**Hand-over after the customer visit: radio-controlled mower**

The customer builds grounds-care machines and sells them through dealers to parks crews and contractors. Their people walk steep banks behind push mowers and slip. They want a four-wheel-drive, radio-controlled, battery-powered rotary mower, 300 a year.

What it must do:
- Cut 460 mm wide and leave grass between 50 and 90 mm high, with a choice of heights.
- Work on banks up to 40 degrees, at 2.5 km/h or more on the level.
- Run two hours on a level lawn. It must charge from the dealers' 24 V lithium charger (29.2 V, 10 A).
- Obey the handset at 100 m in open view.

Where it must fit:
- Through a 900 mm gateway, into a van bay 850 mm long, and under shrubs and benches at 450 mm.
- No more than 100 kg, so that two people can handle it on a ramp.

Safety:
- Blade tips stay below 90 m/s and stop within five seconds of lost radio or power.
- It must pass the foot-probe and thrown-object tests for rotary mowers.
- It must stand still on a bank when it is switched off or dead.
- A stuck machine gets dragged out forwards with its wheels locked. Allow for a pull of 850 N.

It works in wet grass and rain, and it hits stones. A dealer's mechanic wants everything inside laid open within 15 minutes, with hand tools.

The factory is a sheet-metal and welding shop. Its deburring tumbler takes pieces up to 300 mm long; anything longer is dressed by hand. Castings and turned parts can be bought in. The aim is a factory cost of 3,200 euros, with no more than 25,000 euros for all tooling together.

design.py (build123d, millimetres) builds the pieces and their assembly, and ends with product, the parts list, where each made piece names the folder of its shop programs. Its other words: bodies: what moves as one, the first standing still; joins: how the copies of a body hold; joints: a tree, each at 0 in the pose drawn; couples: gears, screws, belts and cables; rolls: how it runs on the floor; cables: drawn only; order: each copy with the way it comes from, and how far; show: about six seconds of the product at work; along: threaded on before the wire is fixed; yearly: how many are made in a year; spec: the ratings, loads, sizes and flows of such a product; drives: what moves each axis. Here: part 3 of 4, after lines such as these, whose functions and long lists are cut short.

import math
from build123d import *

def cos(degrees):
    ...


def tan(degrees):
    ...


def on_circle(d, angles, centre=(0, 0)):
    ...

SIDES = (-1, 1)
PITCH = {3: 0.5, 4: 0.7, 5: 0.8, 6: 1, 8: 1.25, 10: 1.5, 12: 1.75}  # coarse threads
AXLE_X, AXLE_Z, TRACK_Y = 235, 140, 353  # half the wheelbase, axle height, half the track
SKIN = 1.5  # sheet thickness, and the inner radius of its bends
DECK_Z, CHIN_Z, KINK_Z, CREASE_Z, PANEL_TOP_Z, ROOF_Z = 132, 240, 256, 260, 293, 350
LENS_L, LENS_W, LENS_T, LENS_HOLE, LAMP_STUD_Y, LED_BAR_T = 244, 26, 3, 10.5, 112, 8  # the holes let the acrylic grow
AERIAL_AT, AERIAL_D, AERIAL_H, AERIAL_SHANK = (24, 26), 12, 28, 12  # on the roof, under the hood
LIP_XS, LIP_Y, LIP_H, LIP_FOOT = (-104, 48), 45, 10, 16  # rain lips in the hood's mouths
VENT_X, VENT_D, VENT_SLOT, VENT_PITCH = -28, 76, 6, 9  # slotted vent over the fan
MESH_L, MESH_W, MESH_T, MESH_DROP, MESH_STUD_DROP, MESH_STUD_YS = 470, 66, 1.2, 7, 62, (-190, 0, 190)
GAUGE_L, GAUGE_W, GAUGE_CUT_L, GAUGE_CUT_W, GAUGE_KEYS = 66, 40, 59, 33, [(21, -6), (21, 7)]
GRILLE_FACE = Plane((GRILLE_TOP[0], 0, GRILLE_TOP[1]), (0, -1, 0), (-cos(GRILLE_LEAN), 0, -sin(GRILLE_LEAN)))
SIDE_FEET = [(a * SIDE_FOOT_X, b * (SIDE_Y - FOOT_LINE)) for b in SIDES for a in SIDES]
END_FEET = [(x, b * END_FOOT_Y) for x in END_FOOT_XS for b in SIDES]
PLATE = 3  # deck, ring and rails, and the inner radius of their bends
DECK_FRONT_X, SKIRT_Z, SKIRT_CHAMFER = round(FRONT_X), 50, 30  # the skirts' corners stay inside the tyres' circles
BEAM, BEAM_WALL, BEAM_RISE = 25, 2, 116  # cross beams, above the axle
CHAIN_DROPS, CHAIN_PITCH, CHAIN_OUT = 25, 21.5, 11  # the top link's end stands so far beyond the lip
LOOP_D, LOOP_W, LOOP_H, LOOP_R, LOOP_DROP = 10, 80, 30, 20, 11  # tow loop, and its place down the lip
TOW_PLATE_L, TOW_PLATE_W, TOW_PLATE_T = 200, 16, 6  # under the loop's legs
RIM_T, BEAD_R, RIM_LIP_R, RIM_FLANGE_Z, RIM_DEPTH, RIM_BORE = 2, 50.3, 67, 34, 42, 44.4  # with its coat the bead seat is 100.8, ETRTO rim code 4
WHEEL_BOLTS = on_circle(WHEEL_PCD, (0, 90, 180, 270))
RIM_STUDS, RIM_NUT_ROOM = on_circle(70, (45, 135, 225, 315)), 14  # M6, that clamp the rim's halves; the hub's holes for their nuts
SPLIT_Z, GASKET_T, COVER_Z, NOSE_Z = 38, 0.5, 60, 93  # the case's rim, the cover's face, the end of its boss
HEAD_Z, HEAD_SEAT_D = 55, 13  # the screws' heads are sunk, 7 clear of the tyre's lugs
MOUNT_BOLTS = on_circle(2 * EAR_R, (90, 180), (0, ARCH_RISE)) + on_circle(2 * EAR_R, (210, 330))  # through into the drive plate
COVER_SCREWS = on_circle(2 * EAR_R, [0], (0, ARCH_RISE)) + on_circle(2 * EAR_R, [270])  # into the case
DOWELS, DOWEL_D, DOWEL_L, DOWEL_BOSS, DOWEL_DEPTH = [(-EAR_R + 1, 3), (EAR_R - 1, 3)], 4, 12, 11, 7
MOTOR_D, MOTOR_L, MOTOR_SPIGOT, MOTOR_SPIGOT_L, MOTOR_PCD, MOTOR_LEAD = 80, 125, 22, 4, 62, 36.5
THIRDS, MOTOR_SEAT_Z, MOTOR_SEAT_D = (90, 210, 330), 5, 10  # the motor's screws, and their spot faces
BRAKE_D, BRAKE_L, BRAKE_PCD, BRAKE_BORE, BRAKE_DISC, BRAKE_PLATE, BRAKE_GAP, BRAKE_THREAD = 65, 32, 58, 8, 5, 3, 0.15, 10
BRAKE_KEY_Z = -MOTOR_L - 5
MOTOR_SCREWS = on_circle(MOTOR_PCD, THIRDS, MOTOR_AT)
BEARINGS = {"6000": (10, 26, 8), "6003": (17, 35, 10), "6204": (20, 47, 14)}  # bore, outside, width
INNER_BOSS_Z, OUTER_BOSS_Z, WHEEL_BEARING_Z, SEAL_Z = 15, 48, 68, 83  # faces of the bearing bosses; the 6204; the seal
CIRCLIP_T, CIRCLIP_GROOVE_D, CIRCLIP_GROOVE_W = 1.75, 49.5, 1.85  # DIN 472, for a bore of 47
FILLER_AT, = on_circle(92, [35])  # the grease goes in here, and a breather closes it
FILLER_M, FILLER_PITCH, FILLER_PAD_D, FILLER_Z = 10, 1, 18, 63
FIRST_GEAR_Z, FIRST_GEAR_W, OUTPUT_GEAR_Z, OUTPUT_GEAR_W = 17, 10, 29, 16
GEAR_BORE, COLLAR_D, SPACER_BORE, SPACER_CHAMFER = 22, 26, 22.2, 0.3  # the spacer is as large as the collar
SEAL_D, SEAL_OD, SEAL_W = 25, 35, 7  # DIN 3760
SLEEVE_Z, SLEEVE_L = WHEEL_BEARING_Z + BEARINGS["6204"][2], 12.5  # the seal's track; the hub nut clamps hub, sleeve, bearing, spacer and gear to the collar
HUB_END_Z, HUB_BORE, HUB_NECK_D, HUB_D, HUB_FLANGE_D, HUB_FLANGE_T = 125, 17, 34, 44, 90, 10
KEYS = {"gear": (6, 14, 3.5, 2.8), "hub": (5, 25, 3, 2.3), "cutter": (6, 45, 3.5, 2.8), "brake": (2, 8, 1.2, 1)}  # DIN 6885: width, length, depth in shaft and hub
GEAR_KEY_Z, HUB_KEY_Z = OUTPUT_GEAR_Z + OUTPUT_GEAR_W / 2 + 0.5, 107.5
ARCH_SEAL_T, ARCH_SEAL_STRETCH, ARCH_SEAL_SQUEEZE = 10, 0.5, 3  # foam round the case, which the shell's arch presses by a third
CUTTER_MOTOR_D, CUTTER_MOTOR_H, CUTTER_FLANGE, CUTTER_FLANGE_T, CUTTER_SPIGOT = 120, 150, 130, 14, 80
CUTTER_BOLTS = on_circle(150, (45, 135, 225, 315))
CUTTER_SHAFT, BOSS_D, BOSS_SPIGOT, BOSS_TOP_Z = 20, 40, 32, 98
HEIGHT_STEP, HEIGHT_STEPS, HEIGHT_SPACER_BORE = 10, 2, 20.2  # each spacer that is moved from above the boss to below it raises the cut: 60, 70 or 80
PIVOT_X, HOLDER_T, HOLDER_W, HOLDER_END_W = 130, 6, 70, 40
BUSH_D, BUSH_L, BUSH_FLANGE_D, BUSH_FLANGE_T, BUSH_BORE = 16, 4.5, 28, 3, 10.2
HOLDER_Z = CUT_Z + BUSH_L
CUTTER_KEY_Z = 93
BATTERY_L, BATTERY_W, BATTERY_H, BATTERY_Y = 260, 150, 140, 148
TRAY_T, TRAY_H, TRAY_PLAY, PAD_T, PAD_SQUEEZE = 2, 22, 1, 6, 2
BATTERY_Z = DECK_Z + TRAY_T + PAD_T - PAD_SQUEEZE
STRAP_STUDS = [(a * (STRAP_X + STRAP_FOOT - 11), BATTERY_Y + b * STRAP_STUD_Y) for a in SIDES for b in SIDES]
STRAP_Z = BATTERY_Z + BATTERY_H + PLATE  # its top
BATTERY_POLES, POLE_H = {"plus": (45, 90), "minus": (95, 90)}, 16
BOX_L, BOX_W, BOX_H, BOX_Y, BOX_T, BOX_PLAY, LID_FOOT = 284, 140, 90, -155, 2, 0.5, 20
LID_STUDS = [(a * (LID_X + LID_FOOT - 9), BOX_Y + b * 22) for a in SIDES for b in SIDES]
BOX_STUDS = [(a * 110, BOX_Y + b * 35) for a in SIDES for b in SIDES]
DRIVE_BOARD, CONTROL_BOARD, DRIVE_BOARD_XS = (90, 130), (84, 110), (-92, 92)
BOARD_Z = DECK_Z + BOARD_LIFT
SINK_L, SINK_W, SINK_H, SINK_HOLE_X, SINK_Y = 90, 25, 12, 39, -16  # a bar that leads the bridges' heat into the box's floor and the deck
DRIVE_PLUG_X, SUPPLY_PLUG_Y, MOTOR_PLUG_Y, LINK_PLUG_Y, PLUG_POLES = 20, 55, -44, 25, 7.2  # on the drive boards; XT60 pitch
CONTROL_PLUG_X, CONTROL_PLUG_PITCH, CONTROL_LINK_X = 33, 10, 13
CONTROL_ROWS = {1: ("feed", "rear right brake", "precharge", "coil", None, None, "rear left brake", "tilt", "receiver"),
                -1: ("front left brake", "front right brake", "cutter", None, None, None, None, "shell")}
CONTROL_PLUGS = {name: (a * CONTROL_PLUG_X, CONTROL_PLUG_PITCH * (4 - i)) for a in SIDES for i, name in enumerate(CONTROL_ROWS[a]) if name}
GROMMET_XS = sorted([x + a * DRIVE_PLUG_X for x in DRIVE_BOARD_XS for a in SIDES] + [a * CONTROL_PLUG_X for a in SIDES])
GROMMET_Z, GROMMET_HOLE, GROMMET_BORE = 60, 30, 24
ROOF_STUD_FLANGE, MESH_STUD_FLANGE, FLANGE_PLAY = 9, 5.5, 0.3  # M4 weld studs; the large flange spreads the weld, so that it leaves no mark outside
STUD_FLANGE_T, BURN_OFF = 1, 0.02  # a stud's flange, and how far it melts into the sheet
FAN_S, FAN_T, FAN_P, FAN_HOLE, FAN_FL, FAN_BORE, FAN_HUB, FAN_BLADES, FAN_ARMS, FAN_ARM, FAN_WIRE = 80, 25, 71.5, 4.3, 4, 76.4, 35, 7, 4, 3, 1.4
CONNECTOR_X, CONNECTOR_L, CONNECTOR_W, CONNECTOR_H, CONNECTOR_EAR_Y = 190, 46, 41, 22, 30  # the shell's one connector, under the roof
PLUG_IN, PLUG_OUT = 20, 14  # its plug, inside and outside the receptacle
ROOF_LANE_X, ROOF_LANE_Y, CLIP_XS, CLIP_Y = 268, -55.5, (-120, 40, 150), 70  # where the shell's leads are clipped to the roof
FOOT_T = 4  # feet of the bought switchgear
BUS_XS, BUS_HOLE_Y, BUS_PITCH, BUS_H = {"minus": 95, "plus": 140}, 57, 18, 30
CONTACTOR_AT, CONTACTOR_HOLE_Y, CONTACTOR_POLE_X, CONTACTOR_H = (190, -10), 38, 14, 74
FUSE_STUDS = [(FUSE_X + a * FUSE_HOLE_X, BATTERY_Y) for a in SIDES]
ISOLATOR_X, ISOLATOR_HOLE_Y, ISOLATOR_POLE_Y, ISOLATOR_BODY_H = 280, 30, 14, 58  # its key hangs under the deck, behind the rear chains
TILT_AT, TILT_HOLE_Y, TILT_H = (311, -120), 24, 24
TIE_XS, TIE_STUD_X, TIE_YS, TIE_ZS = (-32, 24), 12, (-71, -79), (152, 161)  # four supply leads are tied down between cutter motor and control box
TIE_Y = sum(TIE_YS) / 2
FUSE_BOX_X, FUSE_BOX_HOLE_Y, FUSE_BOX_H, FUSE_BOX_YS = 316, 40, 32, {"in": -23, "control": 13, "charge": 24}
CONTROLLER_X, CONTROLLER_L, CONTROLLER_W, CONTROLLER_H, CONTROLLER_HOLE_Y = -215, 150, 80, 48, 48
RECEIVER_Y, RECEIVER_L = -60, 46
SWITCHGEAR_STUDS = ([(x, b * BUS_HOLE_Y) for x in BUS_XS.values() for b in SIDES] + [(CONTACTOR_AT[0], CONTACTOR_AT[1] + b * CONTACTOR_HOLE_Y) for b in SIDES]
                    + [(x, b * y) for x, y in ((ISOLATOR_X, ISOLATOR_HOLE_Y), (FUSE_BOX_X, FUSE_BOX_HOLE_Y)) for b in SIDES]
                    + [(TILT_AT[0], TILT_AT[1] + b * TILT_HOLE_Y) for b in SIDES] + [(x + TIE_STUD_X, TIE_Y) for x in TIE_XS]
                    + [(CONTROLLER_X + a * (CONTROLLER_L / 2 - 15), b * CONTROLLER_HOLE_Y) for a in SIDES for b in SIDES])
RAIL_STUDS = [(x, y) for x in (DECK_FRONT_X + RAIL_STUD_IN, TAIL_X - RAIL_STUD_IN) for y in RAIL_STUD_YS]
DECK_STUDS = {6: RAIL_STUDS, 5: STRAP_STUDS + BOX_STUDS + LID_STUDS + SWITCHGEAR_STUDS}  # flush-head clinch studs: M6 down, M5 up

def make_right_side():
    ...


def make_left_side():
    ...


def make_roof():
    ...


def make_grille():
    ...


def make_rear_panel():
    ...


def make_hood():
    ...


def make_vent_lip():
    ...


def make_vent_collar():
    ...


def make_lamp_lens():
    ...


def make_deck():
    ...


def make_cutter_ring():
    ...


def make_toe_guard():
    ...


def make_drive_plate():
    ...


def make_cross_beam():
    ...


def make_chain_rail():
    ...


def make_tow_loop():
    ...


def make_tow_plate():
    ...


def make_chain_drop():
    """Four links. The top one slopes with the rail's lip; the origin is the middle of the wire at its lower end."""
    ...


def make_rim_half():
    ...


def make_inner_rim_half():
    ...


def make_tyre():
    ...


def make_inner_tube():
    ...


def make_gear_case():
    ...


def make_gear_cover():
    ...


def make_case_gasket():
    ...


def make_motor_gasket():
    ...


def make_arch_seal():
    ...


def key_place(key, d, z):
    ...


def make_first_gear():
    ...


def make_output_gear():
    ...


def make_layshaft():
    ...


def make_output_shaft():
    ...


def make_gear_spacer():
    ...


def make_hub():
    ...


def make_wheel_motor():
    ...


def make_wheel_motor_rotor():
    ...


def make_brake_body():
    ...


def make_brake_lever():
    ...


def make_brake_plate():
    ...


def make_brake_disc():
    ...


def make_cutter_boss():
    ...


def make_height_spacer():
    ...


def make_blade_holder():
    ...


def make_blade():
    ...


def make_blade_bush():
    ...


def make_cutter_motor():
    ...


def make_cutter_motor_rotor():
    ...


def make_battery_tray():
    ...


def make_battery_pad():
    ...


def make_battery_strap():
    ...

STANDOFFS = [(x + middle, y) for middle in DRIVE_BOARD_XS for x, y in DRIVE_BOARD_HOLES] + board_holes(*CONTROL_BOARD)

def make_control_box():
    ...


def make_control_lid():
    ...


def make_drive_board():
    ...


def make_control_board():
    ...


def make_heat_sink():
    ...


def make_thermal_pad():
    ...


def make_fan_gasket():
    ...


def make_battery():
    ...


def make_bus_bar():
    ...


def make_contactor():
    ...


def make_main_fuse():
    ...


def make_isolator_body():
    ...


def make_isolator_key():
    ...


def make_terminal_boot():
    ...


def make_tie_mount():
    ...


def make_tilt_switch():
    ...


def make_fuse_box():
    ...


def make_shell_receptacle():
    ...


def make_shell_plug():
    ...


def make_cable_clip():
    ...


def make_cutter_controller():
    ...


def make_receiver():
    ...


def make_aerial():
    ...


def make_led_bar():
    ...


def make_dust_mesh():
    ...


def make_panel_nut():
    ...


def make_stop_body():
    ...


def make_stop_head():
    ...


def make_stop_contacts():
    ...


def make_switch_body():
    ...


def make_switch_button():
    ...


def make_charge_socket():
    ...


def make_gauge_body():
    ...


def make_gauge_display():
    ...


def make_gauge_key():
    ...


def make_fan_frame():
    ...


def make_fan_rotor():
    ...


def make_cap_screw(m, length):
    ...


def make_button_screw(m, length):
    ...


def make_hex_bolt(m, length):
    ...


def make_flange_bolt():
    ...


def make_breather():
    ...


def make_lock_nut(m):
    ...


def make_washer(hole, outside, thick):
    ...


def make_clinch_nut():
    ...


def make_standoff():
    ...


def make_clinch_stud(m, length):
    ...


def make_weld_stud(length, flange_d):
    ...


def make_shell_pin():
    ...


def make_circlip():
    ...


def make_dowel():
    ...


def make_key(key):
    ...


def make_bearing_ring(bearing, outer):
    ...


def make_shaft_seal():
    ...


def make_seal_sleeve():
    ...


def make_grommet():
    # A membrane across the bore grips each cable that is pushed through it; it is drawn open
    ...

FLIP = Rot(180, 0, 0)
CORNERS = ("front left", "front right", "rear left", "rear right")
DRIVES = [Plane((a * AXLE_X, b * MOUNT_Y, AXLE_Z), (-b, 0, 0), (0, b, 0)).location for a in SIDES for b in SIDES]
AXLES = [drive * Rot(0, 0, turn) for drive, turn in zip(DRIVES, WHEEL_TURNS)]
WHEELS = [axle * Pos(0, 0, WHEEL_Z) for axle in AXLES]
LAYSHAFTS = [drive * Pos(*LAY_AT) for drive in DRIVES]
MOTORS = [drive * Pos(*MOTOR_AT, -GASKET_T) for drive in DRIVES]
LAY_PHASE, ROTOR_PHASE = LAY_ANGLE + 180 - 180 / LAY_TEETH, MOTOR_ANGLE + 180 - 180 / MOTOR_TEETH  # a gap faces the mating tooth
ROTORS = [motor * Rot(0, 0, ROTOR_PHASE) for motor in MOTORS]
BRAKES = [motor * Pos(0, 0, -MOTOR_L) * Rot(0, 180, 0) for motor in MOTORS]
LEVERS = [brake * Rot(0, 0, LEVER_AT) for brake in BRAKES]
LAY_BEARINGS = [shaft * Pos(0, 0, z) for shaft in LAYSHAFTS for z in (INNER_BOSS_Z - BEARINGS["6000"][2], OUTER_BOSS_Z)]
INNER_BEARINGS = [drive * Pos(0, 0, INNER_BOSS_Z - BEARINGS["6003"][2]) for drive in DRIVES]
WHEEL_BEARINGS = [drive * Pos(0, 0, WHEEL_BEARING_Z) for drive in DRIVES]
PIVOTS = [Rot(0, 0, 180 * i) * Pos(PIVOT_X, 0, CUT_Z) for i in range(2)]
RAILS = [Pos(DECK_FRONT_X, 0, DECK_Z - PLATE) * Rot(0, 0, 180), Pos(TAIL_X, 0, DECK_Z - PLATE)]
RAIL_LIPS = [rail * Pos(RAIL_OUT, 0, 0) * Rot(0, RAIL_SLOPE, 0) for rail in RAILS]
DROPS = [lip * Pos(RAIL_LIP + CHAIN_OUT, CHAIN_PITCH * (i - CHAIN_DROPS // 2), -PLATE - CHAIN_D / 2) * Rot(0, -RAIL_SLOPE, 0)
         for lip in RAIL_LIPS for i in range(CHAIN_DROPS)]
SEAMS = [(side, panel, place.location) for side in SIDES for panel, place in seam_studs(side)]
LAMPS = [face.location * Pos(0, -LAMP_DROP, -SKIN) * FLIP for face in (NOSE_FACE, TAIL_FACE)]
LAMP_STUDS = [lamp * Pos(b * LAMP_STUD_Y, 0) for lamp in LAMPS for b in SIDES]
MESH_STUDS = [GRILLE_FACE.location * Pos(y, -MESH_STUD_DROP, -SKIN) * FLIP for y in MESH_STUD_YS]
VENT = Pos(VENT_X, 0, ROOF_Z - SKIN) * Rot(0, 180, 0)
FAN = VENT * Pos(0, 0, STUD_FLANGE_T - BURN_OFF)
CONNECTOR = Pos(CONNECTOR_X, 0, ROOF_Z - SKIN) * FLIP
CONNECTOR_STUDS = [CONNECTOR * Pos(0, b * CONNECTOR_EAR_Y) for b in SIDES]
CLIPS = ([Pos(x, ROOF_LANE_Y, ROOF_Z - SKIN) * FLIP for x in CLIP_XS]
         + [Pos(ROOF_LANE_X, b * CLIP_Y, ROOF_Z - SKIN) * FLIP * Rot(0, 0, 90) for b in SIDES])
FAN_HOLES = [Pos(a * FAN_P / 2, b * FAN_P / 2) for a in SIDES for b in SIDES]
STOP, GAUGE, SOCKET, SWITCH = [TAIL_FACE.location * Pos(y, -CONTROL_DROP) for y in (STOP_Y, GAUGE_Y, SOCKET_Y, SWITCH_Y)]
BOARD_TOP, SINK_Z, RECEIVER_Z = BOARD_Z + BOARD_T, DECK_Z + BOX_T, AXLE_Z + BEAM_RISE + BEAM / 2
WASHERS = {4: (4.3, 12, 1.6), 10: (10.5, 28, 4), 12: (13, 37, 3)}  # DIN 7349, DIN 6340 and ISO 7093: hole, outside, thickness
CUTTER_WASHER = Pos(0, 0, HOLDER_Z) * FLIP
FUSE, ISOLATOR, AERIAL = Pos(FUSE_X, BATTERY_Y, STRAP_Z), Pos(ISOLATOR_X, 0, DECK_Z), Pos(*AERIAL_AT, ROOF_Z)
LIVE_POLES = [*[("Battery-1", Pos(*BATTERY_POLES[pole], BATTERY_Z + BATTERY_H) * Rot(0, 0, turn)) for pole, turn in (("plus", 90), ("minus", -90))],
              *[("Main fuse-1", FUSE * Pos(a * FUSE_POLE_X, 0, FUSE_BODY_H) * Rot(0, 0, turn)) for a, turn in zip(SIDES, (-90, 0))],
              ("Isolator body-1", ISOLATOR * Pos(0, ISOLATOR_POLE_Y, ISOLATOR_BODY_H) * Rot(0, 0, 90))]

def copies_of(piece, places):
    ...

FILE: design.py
def over(frames, points, z):
    """The same points (x, y) at height z in each frame."""
    return [frame * Pos(x, y, z) for frame in frames for x, y in points]


def raised(frames, z):
    return over(frames, [(0, 0)], z)


def from_above(points, z):
    return [Pos(x, y, z) for x, y in points]


def from_below(points, z):
    return [Pos(x, y, z) * FLIP for x, y in points]


if __name__ == "__main__":
    on_box = [Pos(0, BOX_Y)]
    on_drive_boards = [Pos(x, BOX_Y) for x in DRIVE_BOARD_XS]
    on_sinks = [board * Pos(0, SINK_Y) for board in on_drive_boards]
    assembly = Compound(children=[
        make_deck(),  # Deck-1
        *copies_of(make_clinch_stud(5, 15), from_above(DECK_STUDS[5], DECK_Z - PLATE)),  # Deck stud
        *copies_of(make_clinch_stud(6, 20), from_below(RAIL_STUDS, DECK_Z)),  # Rail stud
        *copies_of(make_shell_pin(), from_above(SIDE_FEET, DECK_Z - PLATE)),  # Shell pin
        make_cutter_ring(),  # Cutter ring-1
        *copies_of(make_drive_plate(), DRIVES),  # Drive plate
        *copies_of(make_cross_beam(), [Pos(a * AXLE_X, 0, AXLE_Z + BEAM_RISE) for a in SIDES]),  # Cross beam
        *copies_of(make_chain_rail(), RAILS),  # Chain rail
        *copies_of(make_chain_drop(), DROPS),  # Chain drop
        RAIL_LIPS[0] * Pos(LOOP_DROP, 0, 0) * make_tow_plate(),  # Tow plate-1
        RAIL_LIPS[0] * Pos(LOOP_DROP, 0, TOW_PLATE_T) * make_tow_loop(),  # Tow loop-1
        Pos(DECK_FRONT_X, 0, DECK_Z - 2 * PLATE) * make_toe_guard(),  # Toe guard-1
        *copies_of(make_lock_nut(6), [Pos(x, y, DECK_Z - PLATE * (3 if x < 0 else 2)) * FLIP for x, y in RAIL_STUDS]),  # Rail nut

        *copies_of(make_gear_case(), DRIVES),  # Gear case
        *copies_of(make_case_gasket(), raised(DRIVES, SPLIT_Z)),  # Case gasket
        *copies_of(make_gear_cover(), DRIVES),  # Gear cover
        *copies_of(make_dowel(), over(DRIVES, DOWELS, SPLIT_Z - DOWEL_DEPTH)),  # Dowel
        *copies_of(make_cap_screw(6, 30), over(DRIVES, COVER_SCREWS, HEAD_Z)),  # Cover screw
        *copies_of(make_cap_screw(6, 65), over(DRIVES, MOUNT_BOLTS, HEAD_Z)),  # Gearbox screw
        *copies_of(make_breather(), over(DRIVES, [FILLER_AT], FILLER_Z)),  # Breather
        *copies_of(make_arch_seal(), raised(DRIVES, SPLIT_Z - ARCH_SEAL_T)),  # Arch seal
        *copies_of(make_motor_gasket(), MOTORS),  # Motor gasket
        *copies_of(make_wheel_motor(), MOTORS),  # Wheel motor
        *copies_of(make_wheel_motor_rotor(), ROTORS),  # Wheel motor rotor
        *copies_of(make_cap_screw(5, 16), over(DRIVES, MOTOR_SCREWS, MOTOR_SEAT_Z)),  # Motor screw
        *copies_of(make_brake_body(), BRAKES),  # Brake body
        *copies_of(make_brake_plate(), BRAKES),  # Brake plate
        *copies_of(make_brake_lever(), LEVERS),  # Brake lever
        *copies_of(make_brake_disc(), [rotor * Pos(0, 0, -MOTOR_L) * FLIP for rotor in ROTORS]),  # Brake disc
        *copies_of(make_key("brake"), [rotor * key_place("brake", BRAKE_BORE, BRAKE_KEY_Z) for rotor in ROTORS]),  # Brake key
        *copies_of(make_cap_screw(3, 40), over(BRAKES, on_circle(BRAKE_PCD, THIRDS), BRAKE_L)),  # Brake screw
        *copies_of(make_layshaft(), [shaft * Rot(0, 0, LAY_PHASE) for shaft in LAYSHAFTS]),  # Layshaft
        *copies_of(make_first_gear(), raised(LAYSHAFTS, FIRST_GEAR_Z)),  # First gear
        *copies_of(make_bearing_ring("6000", True), LAY_BEARINGS),  # Layshaft bearing outer ring
        *copies_of(make_bearing_ring("6000", False), LAY_BEARINGS),  # Layshaft bearing inner ring
        *copies_of(make_output_shaft(), AXLES),  # Output shaft
        *copies_of(make_output_gear(), raised(AXLES, OUTPUT_GEAR_Z)),  # Output gear
        *copies_of(make_key("gear"), [axle * key_place("gear", GEAR_BORE, GEAR_KEY_Z) for axle in AXLES]),  # Gear key
        *copies_of(make_gear_spacer(), raised(AXLES, OUTPUT_GEAR_Z + OUTPUT_GEAR_W)),  # Gear spacer
        *copies_of(make_bearing_ring("6003", True), INNER_BEARINGS),  # Tail bearing outer ring
        *copies_of(make_bearing_ring("6003", False), INNER_BEARINGS),  # Tail bearing inner ring
        *copies_of(make_bearing_ring("6204", True), WHEEL_BEARINGS),  # Wheel bearing outer ring
        *copies_of(make_bearing_ring("6204", False), WHEEL_BEARINGS),  # Wheel bearing inner ring
        *copies_of(make_circlip(), raised(WHEEL_BEARINGS, -CIRCLIP_T)),  # Circlip
        *copies_of(make_shaft_seal(), [place * FLIP for place in raised(DRIVES, SEAL_Z + SEAL_W)]),  # Shaft seal
        *copies_of(make_seal_sleeve(), raised(AXLES, SLEEVE_Z)),  # Seal sleeve

        *copies_of(make_hub(), AXLES),  # Hub
        *copies_of(make_key("hub"), [axle * key_place("hub", HUB_BORE, HUB_KEY_Z) for axle in AXLES]),  # Hub key
        *copies_of(make_washer(*WASHERS[12]), raised(AXLES, HUB_END_Z)),  # Hub washer
        *copies_of(make_lock_nut(12), raised(AXLES, HUB_END_Z + WASHERS[12][2])),  # Hub nut
        *copies_of(make_rim_half(), WHEELS),  # Rim half
        *copies_of(make_inner_rim_half(), [wheel * FLIP for wheel in WHEELS]),  # Inner rim half
        *copies_of(make_clinch_stud(6, 15), [place * FLIP for place in over(WHEELS, RIM_STUDS, RIM_T)]),  # Rim stud
        *copies_of(make_lock_nut(6), [place * FLIP for place in over(WHEELS, RIM_STUDS, -RIM_T)]),  # Rim nut
        *copies_of(make_tyre(), [Pos(wheel.position) * Rot(90, 0, 0) for wheel in WHEELS]),  # Tyre
        *copies_of(make_inner_tube(), WHEELS),  # Inner tube
        *copies_of(make_hex_bolt(8, 16), over(WHEELS, WHEEL_BOLTS, RIM_T)),  # Wheel bolt

        Pos(0, 0, DECK_Z) * make_cutter_motor(),  # Cutter motor-1
        make_cutter_motor_rotor(),  # Cutter motor rotor-1
        *copies_of(make_hex_bolt(8, 16), from_below(CUTTER_BOLTS, DECK_Z - PLATE)),  # Cutter motor bolt
        key_place("cutter", CUTTER_SHAFT, CUTTER_KEY_Z) * make_key("cutter"),  # Cutter key-1
        *copies_of(make_height_spacer(), [Pos(0, 0, BOSS_TOP_Z + i * HEIGHT_STEP) for i in range(HEIGHT_STEPS)]),  # Height spacer
        make_cutter_boss(),  # Cutter boss-1
        Pos(0, 0, HOLDER_Z) * make_blade_holder(),  # Blade holder-1
        CUTTER_WASHER * make_washer(*WASHERS[10]),  # Cutter washer-1
        CUTTER_WASHER * Pos(0, 0, WASHERS[10][2]) * make_hex_bolt(10, 25),  # Cutter bolt-1
        *copies_of(make_blade(), PIVOTS),  # Blade
        *copies_of(make_blade_bush(), PIVOTS),  # Blade bush
        *copies_of(make_hex_bolt(10, 30), [place * FLIP for place in raised(PIVOTS, -BUSH_FLANGE_T)]),  # Blade bolt
        *copies_of(make_lock_nut(10), raised(PIVOTS, BUSH_L + HOLDER_T)),  # Blade nut

        Pos(0, BATTERY_Y, DECK_Z) * make_battery_tray(),  # Battery tray-1
        Pos(0, BATTERY_Y, DECK_Z + TRAY_T) * make_battery_pad(),  # Battery pad-1
        Pos(0, BATTERY_Y, BATTERY_Z) * make_battery(),  # Battery-1
        Pos(0, BATTERY_Y, DECK_Z) * make_battery_strap(),  # Battery strap-1
        *copies_of(make_lock_nut(5), from_above(STRAP_STUDS, DECK_Z + PLATE)),  # Strap nut
        *copies_of(make_bus_bar(), [Pos(x, 0, DECK_Z) for x in BUS_XS.values()]),  # Bus bar
        Pos(*CONTACTOR_AT, DECK_Z) * make_contactor(),  # Contactor-1
        *copies_of(make_clinch_stud(5, 15), from_above(FUSE_STUDS, STRAP_Z - PLATE)),  # Fuse stud
        FUSE * make_main_fuse(),  # Main fuse-1
        *copies_of(make_lock_nut(5), from_above(FUSE_STUDS, STRAP_Z + FOOT_T)),  # Fuse nut
        ISOLATOR * make_isolator_body(),  # Isolator body-1
        ISOLATOR * make_isolator_key(),  # Isolator key-1
        *copies_of(make_terminal_boot(), [place for _, place in LIVE_POLES]),  # Terminal boot
        *copies_of(make_tie_mount(), [Pos(x, TIE_Y, DECK_Z) for x in TIE_XS]),  # Tie mount
        Pos(*TILT_AT, DECK_Z) * make_tilt_switch(),  # Tilt switch-1
        Pos(FUSE_BOX_X, 0, DECK_Z) * make_fuse_box(),  # Fuse box-1
        Pos(CONTROLLER_X, 0, DECK_Z) * make_cutter_controller(),  # Cutter controller-1
        *copies_of(make_lock_nut(5), from_above(SWITCHGEAR_STUDS, DECK_Z + FOOT_T)),  # Switchgear nut
        Pos(AXLE_X, RECEIVER_Y, RECEIVER_Z) * make_receiver(),  # Receiver-1
        Pos(0, BOX_Y, DECK_Z) * make_control_box(),  # Control box-1
        Pos(0, BOX_Y, DECK_Z) * make_control_lid(),  # Control lid-1
        *copies_of(make_lock_nut(5), from_above(BOX_STUDS, DECK_Z + BOX_T)),  # Box nut
        *copies_of(make_lock_nut(5), from_above(LID_STUDS, DECK_Z + BOX_T)),  # Lid nut
        *copies_of(make_grommet(), [Pos(x, BOX_Y + BOX_W / 2, DECK_Z + GROMMET_Z) * Rot(-90, 0, 0) for x in GROMMET_XS]),  # Grommet

        *copies_of(make_standoff(), over(on_box, STANDOFFS, DECK_Z)),  # Standoff
        *copies_of(make_drive_board(), raised(on_drive_boards, BOARD_Z)),  # Drive board
        *copies_of(make_thermal_pad(), raised(on_sinks, SINK_Z + SINK_H)),  # Thermal pad
        *copies_of(make_heat_sink(), raised(on_sinks, SINK_Z)),  # Heat sink
        Pos(0, BOX_Y, BOARD_Z) * make_control_board(),  # Control board-1
        *copies_of(make_button_screw(3, 8), over(on_box, STANDOFFS, BOARD_TOP)),  # Board screw

        make_left_side(),  # Left side-1
        make_right_side(),  # Right side-1
        make_roof(),  # Roof-1
        make_grille(),  # Grille-1
        make_rear_panel(),  # Rear panel-1
        Pos(0, 0, ROOF_Z) * make_hood(),  # Hood-1
        *copies_of(make_vent_lip(), [Pos(x, 0, ROOF_Z) * Rot(0, 0, 180 * i) for i, x in enumerate(LIP_XS)]),  # Vent lip
        Pos(VENT_X, 0, ROOF_Z) * make_vent_collar(),  # Vent collar-1
        AERIAL * make_aerial(),  # Aerial-1
        AERIAL * Pos(0, 0, -SKIN) * FLIP * make_lock_nut(6),  # Aerial nut-1
        *copies_of(make_clinch_stud(5, 12), [place * Pos(0, 0, -SKIN) for _, _, place in SEAMS]),  # Seam stud
        *copies_of(make_lock_nut(5), [place * Pos(0, 0, SKIN) for _, _, place in SEAMS]),  # Seam nut
        *copies_of(make_clinch_nut(), from_above(END_FEET, DECK_Z + SKIN)),  # Foot nut
        *copies_of(make_flange_bolt(), from_below(END_FEET, DECK_Z - 2 * PLATE)),  # End screw
        *copies_of(make_weld_stud(20, ROOF_STUD_FLANGE), raised(LAMP_STUDS, -BURN_OFF)),  # Lamp stud
        *copies_of(make_lamp_lens(), LAMPS),  # Lamp lens
        *copies_of(make_led_bar(), raised(LAMPS, LENS_T)),  # LED bar
        *copies_of(make_lock_nut(4), raised(LAMP_STUDS, LENS_T + LED_BAR_T)),  # Lamp nut
        *copies_of(make_weld_stud(35, ROOF_STUD_FLANGE), raised([VENT * hole for hole in FAN_HOLES], -BURN_OFF)),  # Fan stud
        VENT * make_fan_gasket(),  # Fan gasket-1
        FAN * make_fan_frame(),  # Fan frame-1
        FAN * make_fan_rotor(),  # Fan rotor-1
        *copies_of(make_lock_nut(4), raised([FAN * hole for hole in FAN_HOLES], FAN_T)),  # Fan nut
        *copies_of(make_weld_stud(12, ROOF_STUD_FLANGE), raised(CONNECTOR_STUDS, -BURN_OFF)),  # Connector stud
        CONNECTOR * make_shell_receptacle(),  # Shell receptacle-1
        CONNECTOR * make_shell_plug(),  # Shell plug-1
        *copies_of(make_lock_nut(4), raised(CONNECTOR_STUDS, FOOT_T)),  # Connector nut
        *copies_of(make_cable_clip(), CLIPS),  # Cable clip
        *copies_of(make_weld_stud(10, MESH_STUD_FLANGE), raised(MESH_STUDS, -BURN_OFF)),  # Mesh stud
        GRILLE_FACE.location * Pos(0, 0, -SKIN - MESH_T) * make_dust_mesh(),  # Dust mesh-1
        *copies_of(make_washer(*WASHERS[4]), raised(MESH_STUDS, MESH_T)),  # Mesh washer
        *copies_of(make_lock_nut(4), raised(MESH_STUDS, MESH_T + WASHERS[4][2])),  # Mesh nut
        STOP * make_stop_body(),  # Emergency stop body-1
        STOP * make_stop_head(),  # Emergency stop head-1
        STOP * make_stop_contacts(),  # Emergency stop contacts-1
        SWITCH * make_switch_body(),  # Main switch body-1
        SWITCH * make_switch_button(),  # Main switch button-1
        SOCKET * make_charge_socket(),  # Charge socket-1
        *copies_of(make_panel_nut(), [place * FLIP for place in raised((STOP, SOCKET, SWITCH), -SKIN)]),  # Panel nut
        GAUGE * make_gauge_body(),  # Battery gauge-1
        GAUGE * make_gauge_display(),  # Gauge display-1
        *copies_of(make_gauge_key(), over([GAUGE], GAUGE_KEYS, 0)),  # Gauge key
    ])


# ======== Wiring. All motors stand on the chassis, so no cable crosses a joint

def xyz(point):
    return [round(v, 3) for v in Vector(point)]


def spot(place, x=0, y=0, z=0):
    return (place * Pos(x, y, z)).position


def cable(d, colour, *corners):
    """Straight runs between corners, with bends of a little over three diameters' radius."""
    corners, r = [Vector(c) for c in corners], 3.3 * d
    ways = [(b - a).normalized() for a, b in zip(corners, corners[1:])]
    points = [(corners[0], ways[0])]
    for corner, into, out in zip(corners[1:], ways, ways[1:]):
        half = into.get_angle(out) / 2
        points += [(corner - into * r * tan(half), into), (corner + (out - into).normalized() * r * (1 / cos(half) - 1), (into + out).normalized()),
                   (corner + out * r * tan(half), out)]
    points.append((corners[-1], ways[-1]))
    return {"d": d, "finish": f"{colour} plastic", "through": [["frame", xyz(point), xyz(way)] for point, way in points]}


def stud(bus, i, below=0):
    return BUS_XS[bus], BUS_PITCH * i, DECK_Z + BUS_H - below


def above(point, z):
    return Vector(point).X, Vector(point).Y, z


LOOM_Y, LOOM_Z, LOOM_PITCH = -64, 230, 5  # the signal looms run along the control box's wall, three cables by three
LANE_Z, MOTOR_LANE_Z = DECK_Z + GROMMET_Z - 5, DECK_Z + GROMMET_Z + 5  # supply and motor cables in the grommets
MAIN_LEAD, CONTACTOR_Z = 10.5, DECK_Z + CONTACTOR_H - 3  # 25 mm2; the lugs lie 3 under the ends of their studs
CONTACTOR_OUT, CONTACTOR_IN = [(CONTACTOR_AT[0] + a * CONTACTOR_POLE_X, CONTACTOR_AT[1], CONTACTOR_Z) for a in SIDES]
PLUS, MINUS, FUSE_IN, FUSE_OUT, ISOLATOR_IN = [spot(place, z=POLE_H - 3) for _, place in LIVE_POLES]
ISOLATOR_OUT = spot(ISOLATOR, 0, -ISOLATOR_POLE_Y, ISOLATOR_BODY_H + POLE_H - 3)
CONTROLLER_END = CONTROLLER_X + CONTROLLER_L / 2
FUSE_BOX = {way: (FUSE_BOX_X, y, DECK_Z + FUSE_BOX_H - (3 if way == "in" else 5)) for way, y in FUSE_BOX_YS.items()}
PLUG_X, PLUG_Z, RECEPTACLE_X = CONNECTOR_X - CONNECTOR_L / 2 - PLUG_OUT, ROOF_Z - SKIN - CONNECTOR_H / 2, CONNECTOR_X + CONNECTOR_L / 2
UPPER_Z, LOWER_Z = PLUG_Z + 7, PLUG_Z - 5.5  # the receptacle's two rows


def loom(name, turn_x, aside=0):
    """The first corners of a cable from the control board: up from its plug, out through the grommet, and along the loom."""
    x, y = CONTROL_PLUGS[name]
    way = 1 if x > 0 else -1
    row, column = divmod(CONTROL_ROWS[way].index(name), 3)
    a, b = LOOM_PITCH * (1 - column) + aside, LOOM_PITCH * (row - 1)
    lane_x, lane_z = x + way * a, DECK_Z + GROMMET_Z + b
    return [(x + way * aside, BOX_Y + y, BOARD_TOP), (lane_x, BOX_Y + y, lane_z), (lane_x, LOOM_Y - b, lane_z), (lane_x, LOOM_Y - b, LOOM_Z - a), (turn_x, LOOM_Y - b, LOOM_Z - a)]


def signal(name, turn_x, *rest):
    return cable(4, "grey", *loom(name, turn_x), *rest)


def to_board(x, y, z):
    """The last corners of a cable to a drive board."""
    return (x, BOX_Y + y, z), (x, BOX_Y + y, BOARD_TOP)


def supply_x(board, pole):
    return DRIVE_BOARD_XS[board] - DRIVE_PLUG_X + pole * PLUG_POLES / 2


def motor_cable(corner, lane_y):
    start, x = spot(MOTORS[corner], 0, MOTOR_LEAD, -MOTOR_L), DRIVE_BOARD_XS[corner // 2] + SIDES[corner % 2] * DRIVE_PLUG_X
    drop = x + math.copysign(52, x)
    return cable(7, "black", start, (start.X, lane_y, start.Z), (drop, lane_y, start.Z), (x, lane_y, MOTOR_LANE_Z), *to_board(x, MOTOR_PLUG_Y, MOTOR_LANE_Z))


def brake_cable(corner, turn_x):
    middle = spot(BRAKES[corner], z=BRAKE_L - 10)
    end = middle - Vector(math.copysign(BRAKE_D / 2, turn_x), 0, 0)
    over_top = [(turn_x, end.Y, LOOM_Z)] if corner % 2 else []
    return signal(f"{CORNERS[corner]} brake", turn_x, *over_top, (turn_x, end.Y, end.Z), end)


def trunk():
    """From the control board to the shell's plug, in a loop that lets the shell rise 250."""
    x, y = CONTROL_PLUGS["shell"]
    lane_z, lane_y, loop_z, loop_x = DECK_Z + GROMMET_Z + 3, LOOM_Y - 1.2, 260, 100
    return cable(8, "grey", (x, BOX_Y + y, BOARD_TOP), (x, BOX_Y + y, lane_z), (x, lane_y, lane_z), (x, lane_y, loop_z), (x, BOX_Y, loop_z),
                 (loop_x, BOX_Y, loop_z), (loop_x, -6, PLUG_Z), (PLUG_X, -6, PLUG_Z))


def tied(column, row, start_x, end_x):
    """A supply lead's straight run through the two ties."""
    return (start_x, TIE_YS[column], TIE_ZS[row]), (end_x, TIE_YS[column], TIE_ZS[row])


def coax():
    """From the aerial to the receiver's screw plug, in a loop like the trunk's."""
    start, end, z = spot(AERIAL, z=-AERIAL_SHANK), (AXLE_X, RECEIVER_Y + RECEIVER_L / 2, RECEIVER_Z + 7), 300
    return cable(3, "black", start, above(start, z), (start.X, BOX_Y, z), (60, BOX_Y, z), (60, -16, z), (AXLE_X, -16, z), (AXLE_X, -16, end[2]), end)


def charge_loop(inward, low_z):
    """The first corners of a charging lead: from the shell's plug, in a loop like the trunk's, down behind the rear beam."""
    return [(PLUG_X, 9 + inward, PLUG_Z), (110 + inward, 9 + inward, PLUG_Z), (110 + inward, 130 - inward, PLUG_Z), (200, 130 - inward, PLUG_Z),
            (275 - inward, 130 - inward, 280), (275 - inward, 130 - inward, low_z)]


def from_receptacle(y, z, turn_x):
    return (RECEPTACLE_X, y, z), (turn_x, y, z)


def forward(y, turn_x, aside, to_x):
    """The first corners of a lead that turns round and runs forward in the roof's clips."""
    return *from_receptacle(y, UPPER_Z, turn_x), (turn_x, ROOF_LANE_Y + aside, UPPER_Z), (to_x, ROOF_LANE_Y + aside, UPPER_Z)


def into(place, back, x=0):
    """The last corners of a lead to the back of a control."""
    return spot(place, x, 0, -back - 26), spot(place, x, 0, -back)


# Supply rails
#   battery, 24 V (25.6), 150 A: plus pole -> main fuse -> key isolator -> contactor -> plus bar; minus pole -> minus bar (25 mm2)
#     all drives at their rating take 4 x 13 + 39 + 2.8 = 94 A, and at their peaks 4 x 18 + 70 + 2.8 = 145 A
#   drive rail, 24 V, switched: the bars -> each drive board (6 mm2, 36 A peak, a 20 A fuse for each bridge) and the cutter controller (10 mm2, 39 A, 70 A peak)
#     the control board charges its 10 mF through 15 ohms before the contactor closes, and sees a welded contact by the same wire (0.75 mm2, 3 A fuse in its lug)
#   control rail, 24 V, 2.8 A: isolator -> fuse box (7.5 A, 1 mm2) -> control board (4 A) -> main switch; 5 V, 0.5 A from that board's converter
#   charging, 29.2 V, 10 A: charge socket -> shell connector -> fuse box (15 A) -> isolator, and back from the minus bar (2.5 mm2); the third pole tells that it is plugged in
# Loads and inputs
#   wheel motors, 13 A: an H-bridge each on the front and rear drive board, which chops at 18 A by itself, and a 2 x 2.5 mm2 cable; no encoders, the bridges report the current
#   cutter motor: three phases (6 mm2) and a Hall cable from the cutter controller, which takes speed and run from the control board
#   brakes, 0.48 A each: a low-side switch of the control board, fed through the emergency stop's closed contact
#   contactor coil, 0.3 A: a low-side switch, fed through the stop, the four brake levers' switches and the tilt switch in series;
#     when that loop opens, gates also take the cutter's run line, the bridges' enable and the brakes' current away, without software
#   lamps, 0.25 A each: a low-side switch; fan, 0.1 A, and gauge: the control rail; receiver: 5 V, one pulse line, and a coaxial lead to the aerial
#   switch, stop, gauge, lamps, fan and charge socket sit in the shell: a trunk of 10 x 0.5 mm2 reaches them through the shell connector
# Grey cables and the wheel motors' have two or more cores. Lugs, and the plugs on the boards' headers, are left off
CABLES = [
    cable(MAIN_LEAD, "red", PLUS, PLUS + (0, 19.5, 0), FUSE_IN - (0, 19.5, 0), FUSE_IN),
    cable(MAIN_LEAD, "red", FUSE_OUT, (170, BATTERY_Y, FUSE_OUT.Z), (ISOLATOR_X, 70, FUSE_OUT.Z), (ISOLATOR_X, 70, ISOLATOR_IN.Z), ISOLATOR_IN),
    cable(MAIN_LEAD, "red", ISOLATOR_OUT, CONTACTOR_IN),
    cable(MAIN_LEAD, "red", CONTACTOR_OUT, above(stud("plus", 0), CONTACTOR_Z), stud("plus", 0)),
    cable(MAIN_LEAD, "black", MINUS, above(stud("minus", 2), MINUS.Z), stud("minus", 2)),
    cable(5.5, "black", stud("minus", -2), above(stud("minus", -2), LANE_Z), (supply_x(1, -1), -54, LANE_Z), *to_board(supply_x(1, -1), SUPPLY_PLUG_Y, LANE_Z)),
    cable(5.5, "red", stud("plus", -2), above(stud("plus", -2), LANE_Z), (supply_x(1, 1), -62, LANE_Z), *to_board(supply_x(1, 1), SUPPLY_PLUG_Y, LANE_Z)),
    cable(5.5, "black", stud("minus", -1, 4), *tied(0, 1, 60, -44), (supply_x(0, -1), -26, LANE_Z), *to_board(supply_x(0, -1), SUPPLY_PLUG_Y, LANE_Z)),
    cable(5.5, "red", stud("plus", -1, 4), (123, -30, TIE_ZS[1]), *tied(1, 1, 123, -48), (supply_x(0, 1), -39, LANE_Z), *to_board(supply_x(0, 1), SUPPLY_PLUG_Y, LANE_Z)),
    cable(7, "black", stud("minus", 0, 4), *tied(0, 0, 44, -50), (-110, -22, TIE_ZS[0]), (CONTROLLER_END, -22, TIE_ZS[0])),
    cable(7, "red", stud("plus", 1, 4), (114, 5, TIE_ZS[0]), *tied(1, 0, 114, -54), (-112, -31, TIE_ZS[0]), (CONTROLLER_END, -31, TIE_ZS[0])),
    *[cable(5.5, colour, (-math.sqrt((CUTTER_MOTOR_D / 2) ** 2 - y ** 2), y, 272), (-100, y, 272), (-100, y, 160), (CONTROLLER_END, y, 160))
      for colour, y in (("yellow", 0), ("green", 7), ("blue", 14), ("grey", 21))],
    *[motor_cable(corner, lane_y) for corner, lane_y in enumerate((-48, 55, -48, 55))],
    *[brake_cable(corner, turn_x) for corner, turn_x in enumerate((-160, -175, 175, 155))],
    *[cable(5, "grey", *to_board(a * CONTROL_LINK_X, LINK_PLUG_Y, 174)[::-1], *to_board(x, LINK_PLUG_Y, 174)) for a, x in zip(SIDES, DRIVE_BOARD_XS)],
    cable(4.5, "red", ISOLATOR_OUT, above(FUSE_BOX["in"], ISOLATOR_OUT.Z), FUSE_BOX["in"]),
    cable(2.4, "red", *loom("feed", FUSE_BOX_X), above(FUSE_BOX["control"], LOOM_Z - 5), FUSE_BOX["control"]),
    cable(2.4, "black", *loom("feed", BUS_XS["minus"], 2.5), above(stud("minus", 0), LOOM_Z - 7.5), stud("minus", 0)),
    cable(2.4, "red", *loom("precharge", BUS_XS["plus"]), above(stud("plus", 2), LOOM_Z + LOOM_PITCH), stud("plus", 2)),
    signal("tilt", TILT_AT[0], (*TILT_AT, LOOM_Z), (*TILT_AT, DECK_Z + TILT_H)),
    signal("coil", CONTACTOR_AT[0], (CONTACTOR_AT[0], LOOM_Y, DECK_Z + 32), (CONTACTOR_AT[0], CONTACTOR_AT[1] - 30, DECK_Z + 32)),
    signal("receiver", 205, (205, LOOM_Y - LOOM_PITCH, RECEIVER_Z + 7), (AXLE_X - 8.5, LOOM_Y - LOOM_PITCH, RECEIVER_Z + 7)),
    signal("cutter", -187, (-187, LOOM_Y + LOOM_PITCH, 160), (-187, -CONTROLLER_W / 2, 160)),
    trunk(), coax(),
    cable(3.6, "red", *charge_loop(0, 190), (FUSE_BOX_X, 130, 190), above(FUSE_BOX["charge"], 190), FUSE_BOX["charge"]),
    cable(3.6, "black", *charge_loop(5, 178), (270, 46, 178), (125, 46, 178), above(stud("minus", 1), 178), stud("minus", 1)),
    *[cable(4, "grey", *from_receptacle(b * 6, UPPER_Z, ROOF_LANE_X), (ROOF_LANE_X, b * 110, UPPER_Z), *ends) for b, ends in zip(SIDES, (into(STOP, 47), into(SWITCH, 37)))],
    *[cable(1.6, colour, *from_receptacle(-12 + a, LOWER_Z, 265), *into(GAUGE, 24, a)) for colour, a in (("red", -1.25), ("black", 1.25))],
    *[cable(d, colour, *from_receptacle(y, LOWER_Z, 258), *into(SOCKET, 28, x)) for d, colour, y, x in ((3.6, "red", 9, -5), (3.6, "black", 14, 1.5), (1.6, "blue", 18, 7))],
    cable(4, "grey", *from_receptacle(0, LOWER_Z, 228), spot(LAMPS[1], z=50), spot(LAMPS[1], z=LENS_T + LED_BAR_T)),
    cable(4, "grey", *forward(-12, 228, -3, -185), *[spot(LAMPS[0], 3 - ROOF_LANE_Y, 0, z) for z in (45, LENS_T + LED_BAR_T)]),
    *[cable(1.6, colour, *forward(-17 - a, 222 - a, 2.5 + a, VENT_X + a), (VENT_X + a, -FAN_S / 2, UPPER_Z)) for colour, a in (("red", 1), ("black", -1))],
]


# ======== The product

BLUE, WHITE, BLACK = "#1a7fd0 paint", "white paint", "black paint"
MILD, SHEET, GEAR_STEEL, TOUGH_STEEL = "mild steel S235", "steel DC01", "case-hardening steel 16MnCr5", "alloy steel 42CrMo4"
HUB_STEEL, LOOP_STEEL, LIGHT_SHEET, CAST_ALLOY, HOOD_PLASTIC = "steel C45", "structural steel S355", "aluminium 5052-H32", "aluminium A356", "ASA"
WHEEL_MOTOR = "brushed permanent-magnet DC motor 24 V 250 W, 2750 rpm, 80 x 125, sealed pinion shaft 10 teeth module 0.8"
CUTTER_MOTOR = "brushless DC motor 24 V 800 W, 3000 rpm, Hall sensors, flange 130, keyed shaft 20"
BRAKE = "spring-applied holding brake 2 N m, 24 V 11.5 W, bore 8, 65 x 32, with latching hand release and its switch"
BATTERY_ISOLATOR = "sealed battery isolator switch with removable key, 200 A 32 V, studs M8"
TYRE = "pneumatic tyre 4.00-4 with inner tube, tractor tread, 280 x 106, at 1 bar"
AXIAL_FAN = "axial fan with brushless motor, 80 x 80 x 25, 24 V 2.4 W, 64 m3/h"
STOP_BUTTON = "low emergency stop switch for a 22 mm hole, mushroom 40, turn to release, 1 NC, 24 V 6 A"
MAIN_SWITCH = "latching push button switch 22 mm, stainless, 24 V 5 A"
BATTERY_GAUGE = "battery gauge with LCD, 8 to 70 V, snap-in, cut-out 59 x 33"
UPWARD, DOWNWARD, LEFTWARD = [0, 0, 1], [0, 0, -1], [0, -1, 0]


def names(piece, count, group=0):
    """The names of count copies; group counts such sets from 0."""
    return [f"{piece}-{group * count + i + 1}" for i in range(count)]


def each(group, *pieces):
    return [f"{piece}-{group + 1}" for piece in pieces]


def thread(d, start, end, male=False, pitch=None):
    return {"male": male, "d": d, "pitch": pitch or PITCH[d], "from": xyz(start), "to": xyz(end)}


def tapped(d, places, start, end):
    return [thread(d, (x, y, start), (x, y, end)) for x, y in places]


def made(name, material, finish, **more):
    return {name: {"folder": name.lower().replace(" ", "_"), "material": material, "finish": finish, **more}}


def bought(name, what, material, finish, grams, **more):
    return {name: {"bought": what, "material": material, "finish": finish, "grams": grams, **more}}


def standard(what, *uses, **more):
    return {name: {"bought": what, **more} for name in uses}


def key(name, use, grams):
    width, length, _, _ = KEYS[use]
    return bought(name, f"parallel key DIN6885 A {width} x {width} x {length}, steel C45", "steel C45", "steel", grams)


def washer(name, kind, m, material, finish, grams):
    return bought(name, f"{kind} M{m}, {WASHERS[m][1]} x {WASHERS[m][2]}", material, finish, grams)


def weld_stud(name, length, flange_d, grams):
    return bought(name, f"weld stud M4 x {length}, flange {flange_d}, steel 4.8, copper plated", "mild steel", "copper", grams,
                  threads=[thread(4, (0, 0, 2), (0, 0, length), True)])


def sealed_bearing(use, size, *grams):
    what = "deep-groove ball bearing {}-2RS, {} x {} x {}".format(size, *BEARINGS[size])
    return {f"{use} bearing {ring} ring": {"bought": what, "material": "hardened steel", "finish": "steel", "grams": g} for ring, g in zip(("outer", "inner"), grams)}


def panel_thread(length):
    return [thread(22, (0, 0, -length), (0, 0, -0.5), True, 1.5)]


PIECES = {
    **made("Deck", MILD, BLACK), **made("Cutter ring", MILD, BLACK), **made("Drive plate", MILD, BLACK), **made("Cross beam", MILD, BLACK), **made("Battery tray", SHEET, BLACK),
    **made("Chain rail", MILD, BLACK), **made("Toe guard", MILD, BLACK), **made("Tow plate", MILD, BLACK), **made("Tow loop", LOOP_STEEL, BLACK),
    **made("Left side", SHEET, BLUE), **made("Right side", SHEET, BLUE), **made("Roof", SHEET, WHITE), **made("Hood", HOOD_PLASTIC, "white plastic"),
    **made("Vent lip", SHEET, WHITE), **made("Vent collar", MILD, WHITE),
    **made("Grille", SHEET, "#34373c paint"), **made("Rear panel", SHEET, "#6c6f76 paint"),
    **made("Lamp lens", "acrylic", "#d9dde0 plastic"), **made("Fan gasket", "foam", "black foam"), **made("Arch seal", "foam", "black foam"),
    **made("Gear case", CAST_ALLOY, "aluminium"), **made("Gear cover", CAST_ALLOY, "aluminium"), **made("Case gasket", "card", "grey card"),
    **made("Motor gasket", "card", "grey card"),
    **made("First gear", GEAR_STEEL, "steel"), **made("Layshaft", GEAR_STEEL, "steel"), **made("Output gear", GEAR_STEEL, "steel"),
    **made("Output shaft", TOUGH_STEEL, "blackened steel"), **made("Gear spacer", MILD, "steel"), **made("Hub", HUB_STEEL, "blackened steel"),
    **made("Rim half", SHEET, WHITE), **made("Inner rim half", SHEET, WHITE),
    **made("Cutter boss", MILD, "zinc steel"), **made("Blade holder", MILD, "zinc steel"), **made("Blade", TOUGH_STEEL, "blackened steel"),
    **made("Blade bush", TOUGH_STEEL, "blackened steel"), **made("Height spacer", MILD, "zinc steel"),
    **made("Battery pad", "foam", "black foam"), **made("Battery strap", MILD, BLACK),
    **made("Control box", LIGHT_SHEET, "aluminium"), **made("Control lid", LIGHT_SHEET, "aluminium"),
    **made("Drive board", "FR4", "green plastic"), **made("Control board", "FR4", "green plastic"),
    **made("Heat sink", "aluminium 6063-T6", "aluminium"), **made("Thermal pad", "silicone", "grey rubber"),  # a soft gap filler of 3 W/mK

    **bought("Chain drop", "link chain DIN5685-A 4 x 19, 4 links, bright", "mild steel", BLACK, 23),
    **bought("Wheel motor", WHEEL_MOTOR, "steel", BLACK, 1700,
             threads=tapped(5, on_circle(MOTOR_PCD, THIRDS), 0, -13) + tapped(3, on_circle(BRAKE_PCD, THIRDS), -MOTOR_L, BRAKE_THREAD - MOTOR_L)),
    **bought("Wheel motor rotor", WHEEL_MOTOR, "hardened steel", "steel", 700),
    **bought("Brake body", BRAKE, MILD, "zinc steel", 400), **bought("Brake plate", BRAKE, MILD, "nitrided grey steel", 70),
    **bought("Brake disc", BRAKE, "steel hub, aluminium disc with linings", "black linings", 30), **bought("Brake lever", BRAKE, MILD, "zinc steel", 40),
    **bought("Breather", "sintered breather plug M10x1, hexagon 14, brass", "brass", "nickel", 9, threads=[thread(FILLER_M, (0, 0, -7), (0, 0, 0), True, FILLER_PITCH)]),
    **bought("Circlip", "bore circlip DIN 472 47 x 1.75, groove 49.5 x 1.85", "spring steel", "blackened steel", 6.5),
    **bought("Shaft seal", "rotary shaft seal 25 x 35 x 7, type AS, nbr", "rubber", "black rubber", 8),
    **bought("Seal sleeve", "hardened and ground sleeve LR 20 x 25 x 12.5", "hardened steel", "steel", 17),
    **bought("Tyre", TYRE, "rubber", "black rubber", 1600), **bought("Inner tube", TYRE, "butyl rubber", "black rubber", 200, flexible=True),
    **bought("Cutter motor", CUTTER_MOTOR, "aluminium", BLACK, 3500, threads=tapped(8, CUTTER_BOLTS, 0, CUTTER_FLANGE_T)),
    **bought("Cutter motor rotor", CUTTER_MOTOR, "steel", "steel", 1600, threads=tapped(10, [(0, 0)], HOLDER_Z + 2, HOLDER_Z + 28)),
    **bought("Battery", "LiFePO4 battery 24 V 40 Ah, with 150 A protection board (BMS) and thermistor", "ABS", "black plastic", 10000),
    **bought("Bus bar", "insulated bus bar 150 A, 5 studs M6", "brass", "black plastic", 130),
    **bought("Contactor", "DC contactor 150 A, coil 24 V 7 W", "steel", "zinc steel", 420),
    **bought("Main fuse", "bolt-down fuse 150 A 32 V in its holder", "PA6", "black plastic", 90),
    **bought("Isolator body", BATTERY_ISOLATOR, "PA6", "black plastic", 170), **bought("Isolator key", BATTERY_ISOLATOR, "PA6", "red plastic", 13),
    **bought("Terminal boot", "insulating terminal boot for an M8 stud, 25 mm2", "rubber", "black rubber", 5),
    **bought("Tie mount", "raised cable tie mount for an M5 stud, with tie 4.8 x 200", "PA6", "black plastic", 4),
    **bought("Tilt switch", "sealed tilt switch, damped, opens beyond 50 degrees, 24 V 1 A", "PA6", "black plastic", 45),
    **bought("Fuse box", "blade fuse box with cover, 2 ways, with fuses 7.5 A and 15 A, 32 V", "PA6", "black plastic", 45),
    **bought("Shell receptacle", "sealed receptacle with mounting ears, 12 poles, 13 A, keyed", "PA6", "grey plastic", 30),
    **bought("Shell plug", "sealed latching plug, 12 poles, 13 A, keyed", "PA6", "grey plastic", 20),
    **bought("Cable clip", "self-adhesive cable clip 20 x 20", "PA6", "black plastic", 1),
    **bought("Cutter controller", "brushless motor controller 24 V 1000 W, 70 A peak, that brakes when its run line or supply drops", "aluminium", "aluminium", 750),
    **bought("Receiver", "radio control receiver 2.4 GHz, 8 channels, 5 V, with fail-safe and aerial socket", "ABS", "black plastic", 15),
    **bought("Aerial", "stub aerial 2.4 GHz, 12 x 28, sealed bulkhead mount M6, with coaxial lead", "ABS", "black plastic", 15,
             threads=[thread(6, (0, 0, -AERIAL_SHANK), (0, 0, 0), True)]),
    **bought("Grommet", "rubber membrane grommet for a 30 mm hole, 30 x 24, 2 mm panel", "rubber", "black rubber", 4.2),
    **bought("LED bar", "LED light bar 24 V 6 W, potted", "aluminium", "white plastic", 70),
    **bought("Fan frame", AXIAL_FAN, "pbt, glass-filled", "black plastic", 43.5), **bought("Fan rotor", AXIAL_FAN, "pbt, glass-filled", "dark grey plastic", 30),
    **bought("Dust mesh", "hemmed wire-cloth screen 470 x 66, stainless, 1 mm mesh", "stainless steel 304", "blackened steel", 45),
    **bought("Emergency stop body", STOP_BUTTON, "PA6", "yellow plastic", 14, threads=panel_thread(13)),
    **bought("Emergency stop head", STOP_BUTTON, "PA6", "red plastic", 14), **bought("Emergency stop contacts", STOP_BUTTON, "PA6", "grey plastic", 28),
    **bought("Main switch body", MAIN_SWITCH, "stainless steel 304", "stainless steel", 28, threads=panel_thread(16)),
    **bought("Main switch button", MAIN_SWITCH, "stainless steel 304", "stainless steel", 5),
    **bought("Charge socket", "panel socket, 3 poles, 20 A, 22 mm, with sealing cap", "PA6", "black plastic", 25, threads=panel_thread(14)),
    **bought("Panel nut", "thin panel nut M22x1.5, hexagon 27, 3 thick, brass", "brass", "nickel", 6, threads=[thread(22, (0, 0, 0), (0, 0, 3), pitch=1.5)]),
    **bought("Battery gauge", BATTERY_GAUGE, "ABS", "white plastic", 20), **bought("Gauge display", BATTERY_GAUGE, "glass", "#59634f plastic", 1),
    **bought("Gauge key", BATTERY_GAUGE, "ABS", "grey plastic", 0.1),
    **key("Brake key", "brake", 0.24), **key("Gear key", "gear", 3.6), **key("Hub key", "hub", 4.7), **key("Cutter key", "cutter", 12.4),
    **washer("Hub washer", "large washer ISO7093", 12, "mild steel", "blackened steel", 22),
    **washer("Mesh washer", "heavy washer DIN7349", 4, "mild steel", "zinc steel", 1.2),
    **washer("Cutter washer", "hardened heavy washer DIN6340", 10, "hardened steel", "blackened steel", 16),
    **weld_stud("Lamp stud", 20, ROOF_STUD_FLANGE, 2.1), **weld_stud("Fan stud", 35, ROOF_STUD_FLANGE, 3.4),
    **weld_stud("Connector stud", 12, ROOF_STUD_FLANGE, 1.5), **weld_stud("Mesh stud", 10, MESH_STUD_FLANGE, 1),
    **sealed_bearing("Layshaft", "6000", 14, 5), **sealed_bearing("Tail", "6003", 28, 11), **sealed_bearing("Wheel", "6204", 78, 28),
    **bought("Shell pin", "locating pin 5 x 12 with tapered nose, mild steel", "mild steel", BLACK, 1.7),
    **bought("End screw", "hex flange bolt M5 x 16, serrated, class 8.8, zinc plated, DIN 6921", "steel, class 8.8", "zinc steel", 4.9,
             threads=[thread(5, (0, 0, -1.6), (0, 0, -16), True)]),
    # Every other screw that has no lock nut goes in with medium threadlocker, which the joins leave out
    **standard("ISO2338 4x12", "Dowel"), **standard("CLINCH M5", "Foot nut"), **standard("STANDOFF M3x16", "Standoff"),
    **standard("ISO4762 M3x40", "Brake screw"), **standard("ISO4762 M5x16", "Motor screw"), **standard("ISO4762 M6x30", "Cover screw", finish="zinc steel"),
    **standard("ISO4762 M6x65", "Gearbox screw", finish="zinc steel"), **standard("ISO7380 M3x8", "Board screw"),
    **standard("STUD M5x12", "Seam stud"), **standard("STUD M5x15", "Deck stud", "Fuse stud"), **standard("STUD M6x20", "Rail stud"),
    **standard("STUD M6x15", "Rim stud", finish=WHITE),
    **standard("ISO7040 M5", "Strap nut", "Box nut", "Lid nut", "Switchgear nut", "Fuse nut", "Seam nut"), **standard("ISO7040 M6", "Rail nut", "Rim nut", "Aerial nut"),
    **standard("ISO4017 M8x16", "Wheel bolt", "Cutter motor bolt", finish="blackened steel"),
    **standard("ISO4017 M10x25", "Cutter bolt"), **standard("ISO4017 M10x30", "Blade bolt"),
    **standard("ISO10511 M4", "Lamp nut", "Fan nut", "Connector nut", "Mesh nut"), **standard("ISO7040 M10", "Blade nut"),
    **standard("ISO7040 M12", "Hub nut", finish="blackened steel"),
}


def way(place, x=0, y=0, z=1):
    """A direction of a place's own frame."""
    return xyz(spot(place, x, y, z) - place.position)


def put(copies, direction=None, travel=None):
    step = {"put": [copies] if isinstance(copies, str) else copies}
    return {**step, "from": direction, "travel": travel} if direction else step


def group(name, *steps):
    return {"group": name, "steps": list(steps)}


def bearing(use, number):
    return [f"{use} bearing outer ring-{number}", f"{use} bearing inner ring-{number}"]


def seam_copies(piece, side, panels=("Roof", "Rear panel", "Grille")):
    return [(f"{piece}-{i + 1}", place) for i, (s, panel, place) in enumerate(SEAMS) if s == side and panel in panels]


def guard_steps(i):
    rail = [put(f"Chain rail-{i + 1}"), put(names("Chain drop", CHAIN_DROPS, i), way(RAIL_LIPS[i], z=-1), 30)]
    loop = [put(copy, way(RAIL_LIPS[0]), 30) for copy in ("Tow plate-1", "Tow loop-1")] if i == 0 else []
    return [group(f"guard {i + 1}", *rail, *loop), put(f"@guard {i + 1}", DOWNWARD, 100)]
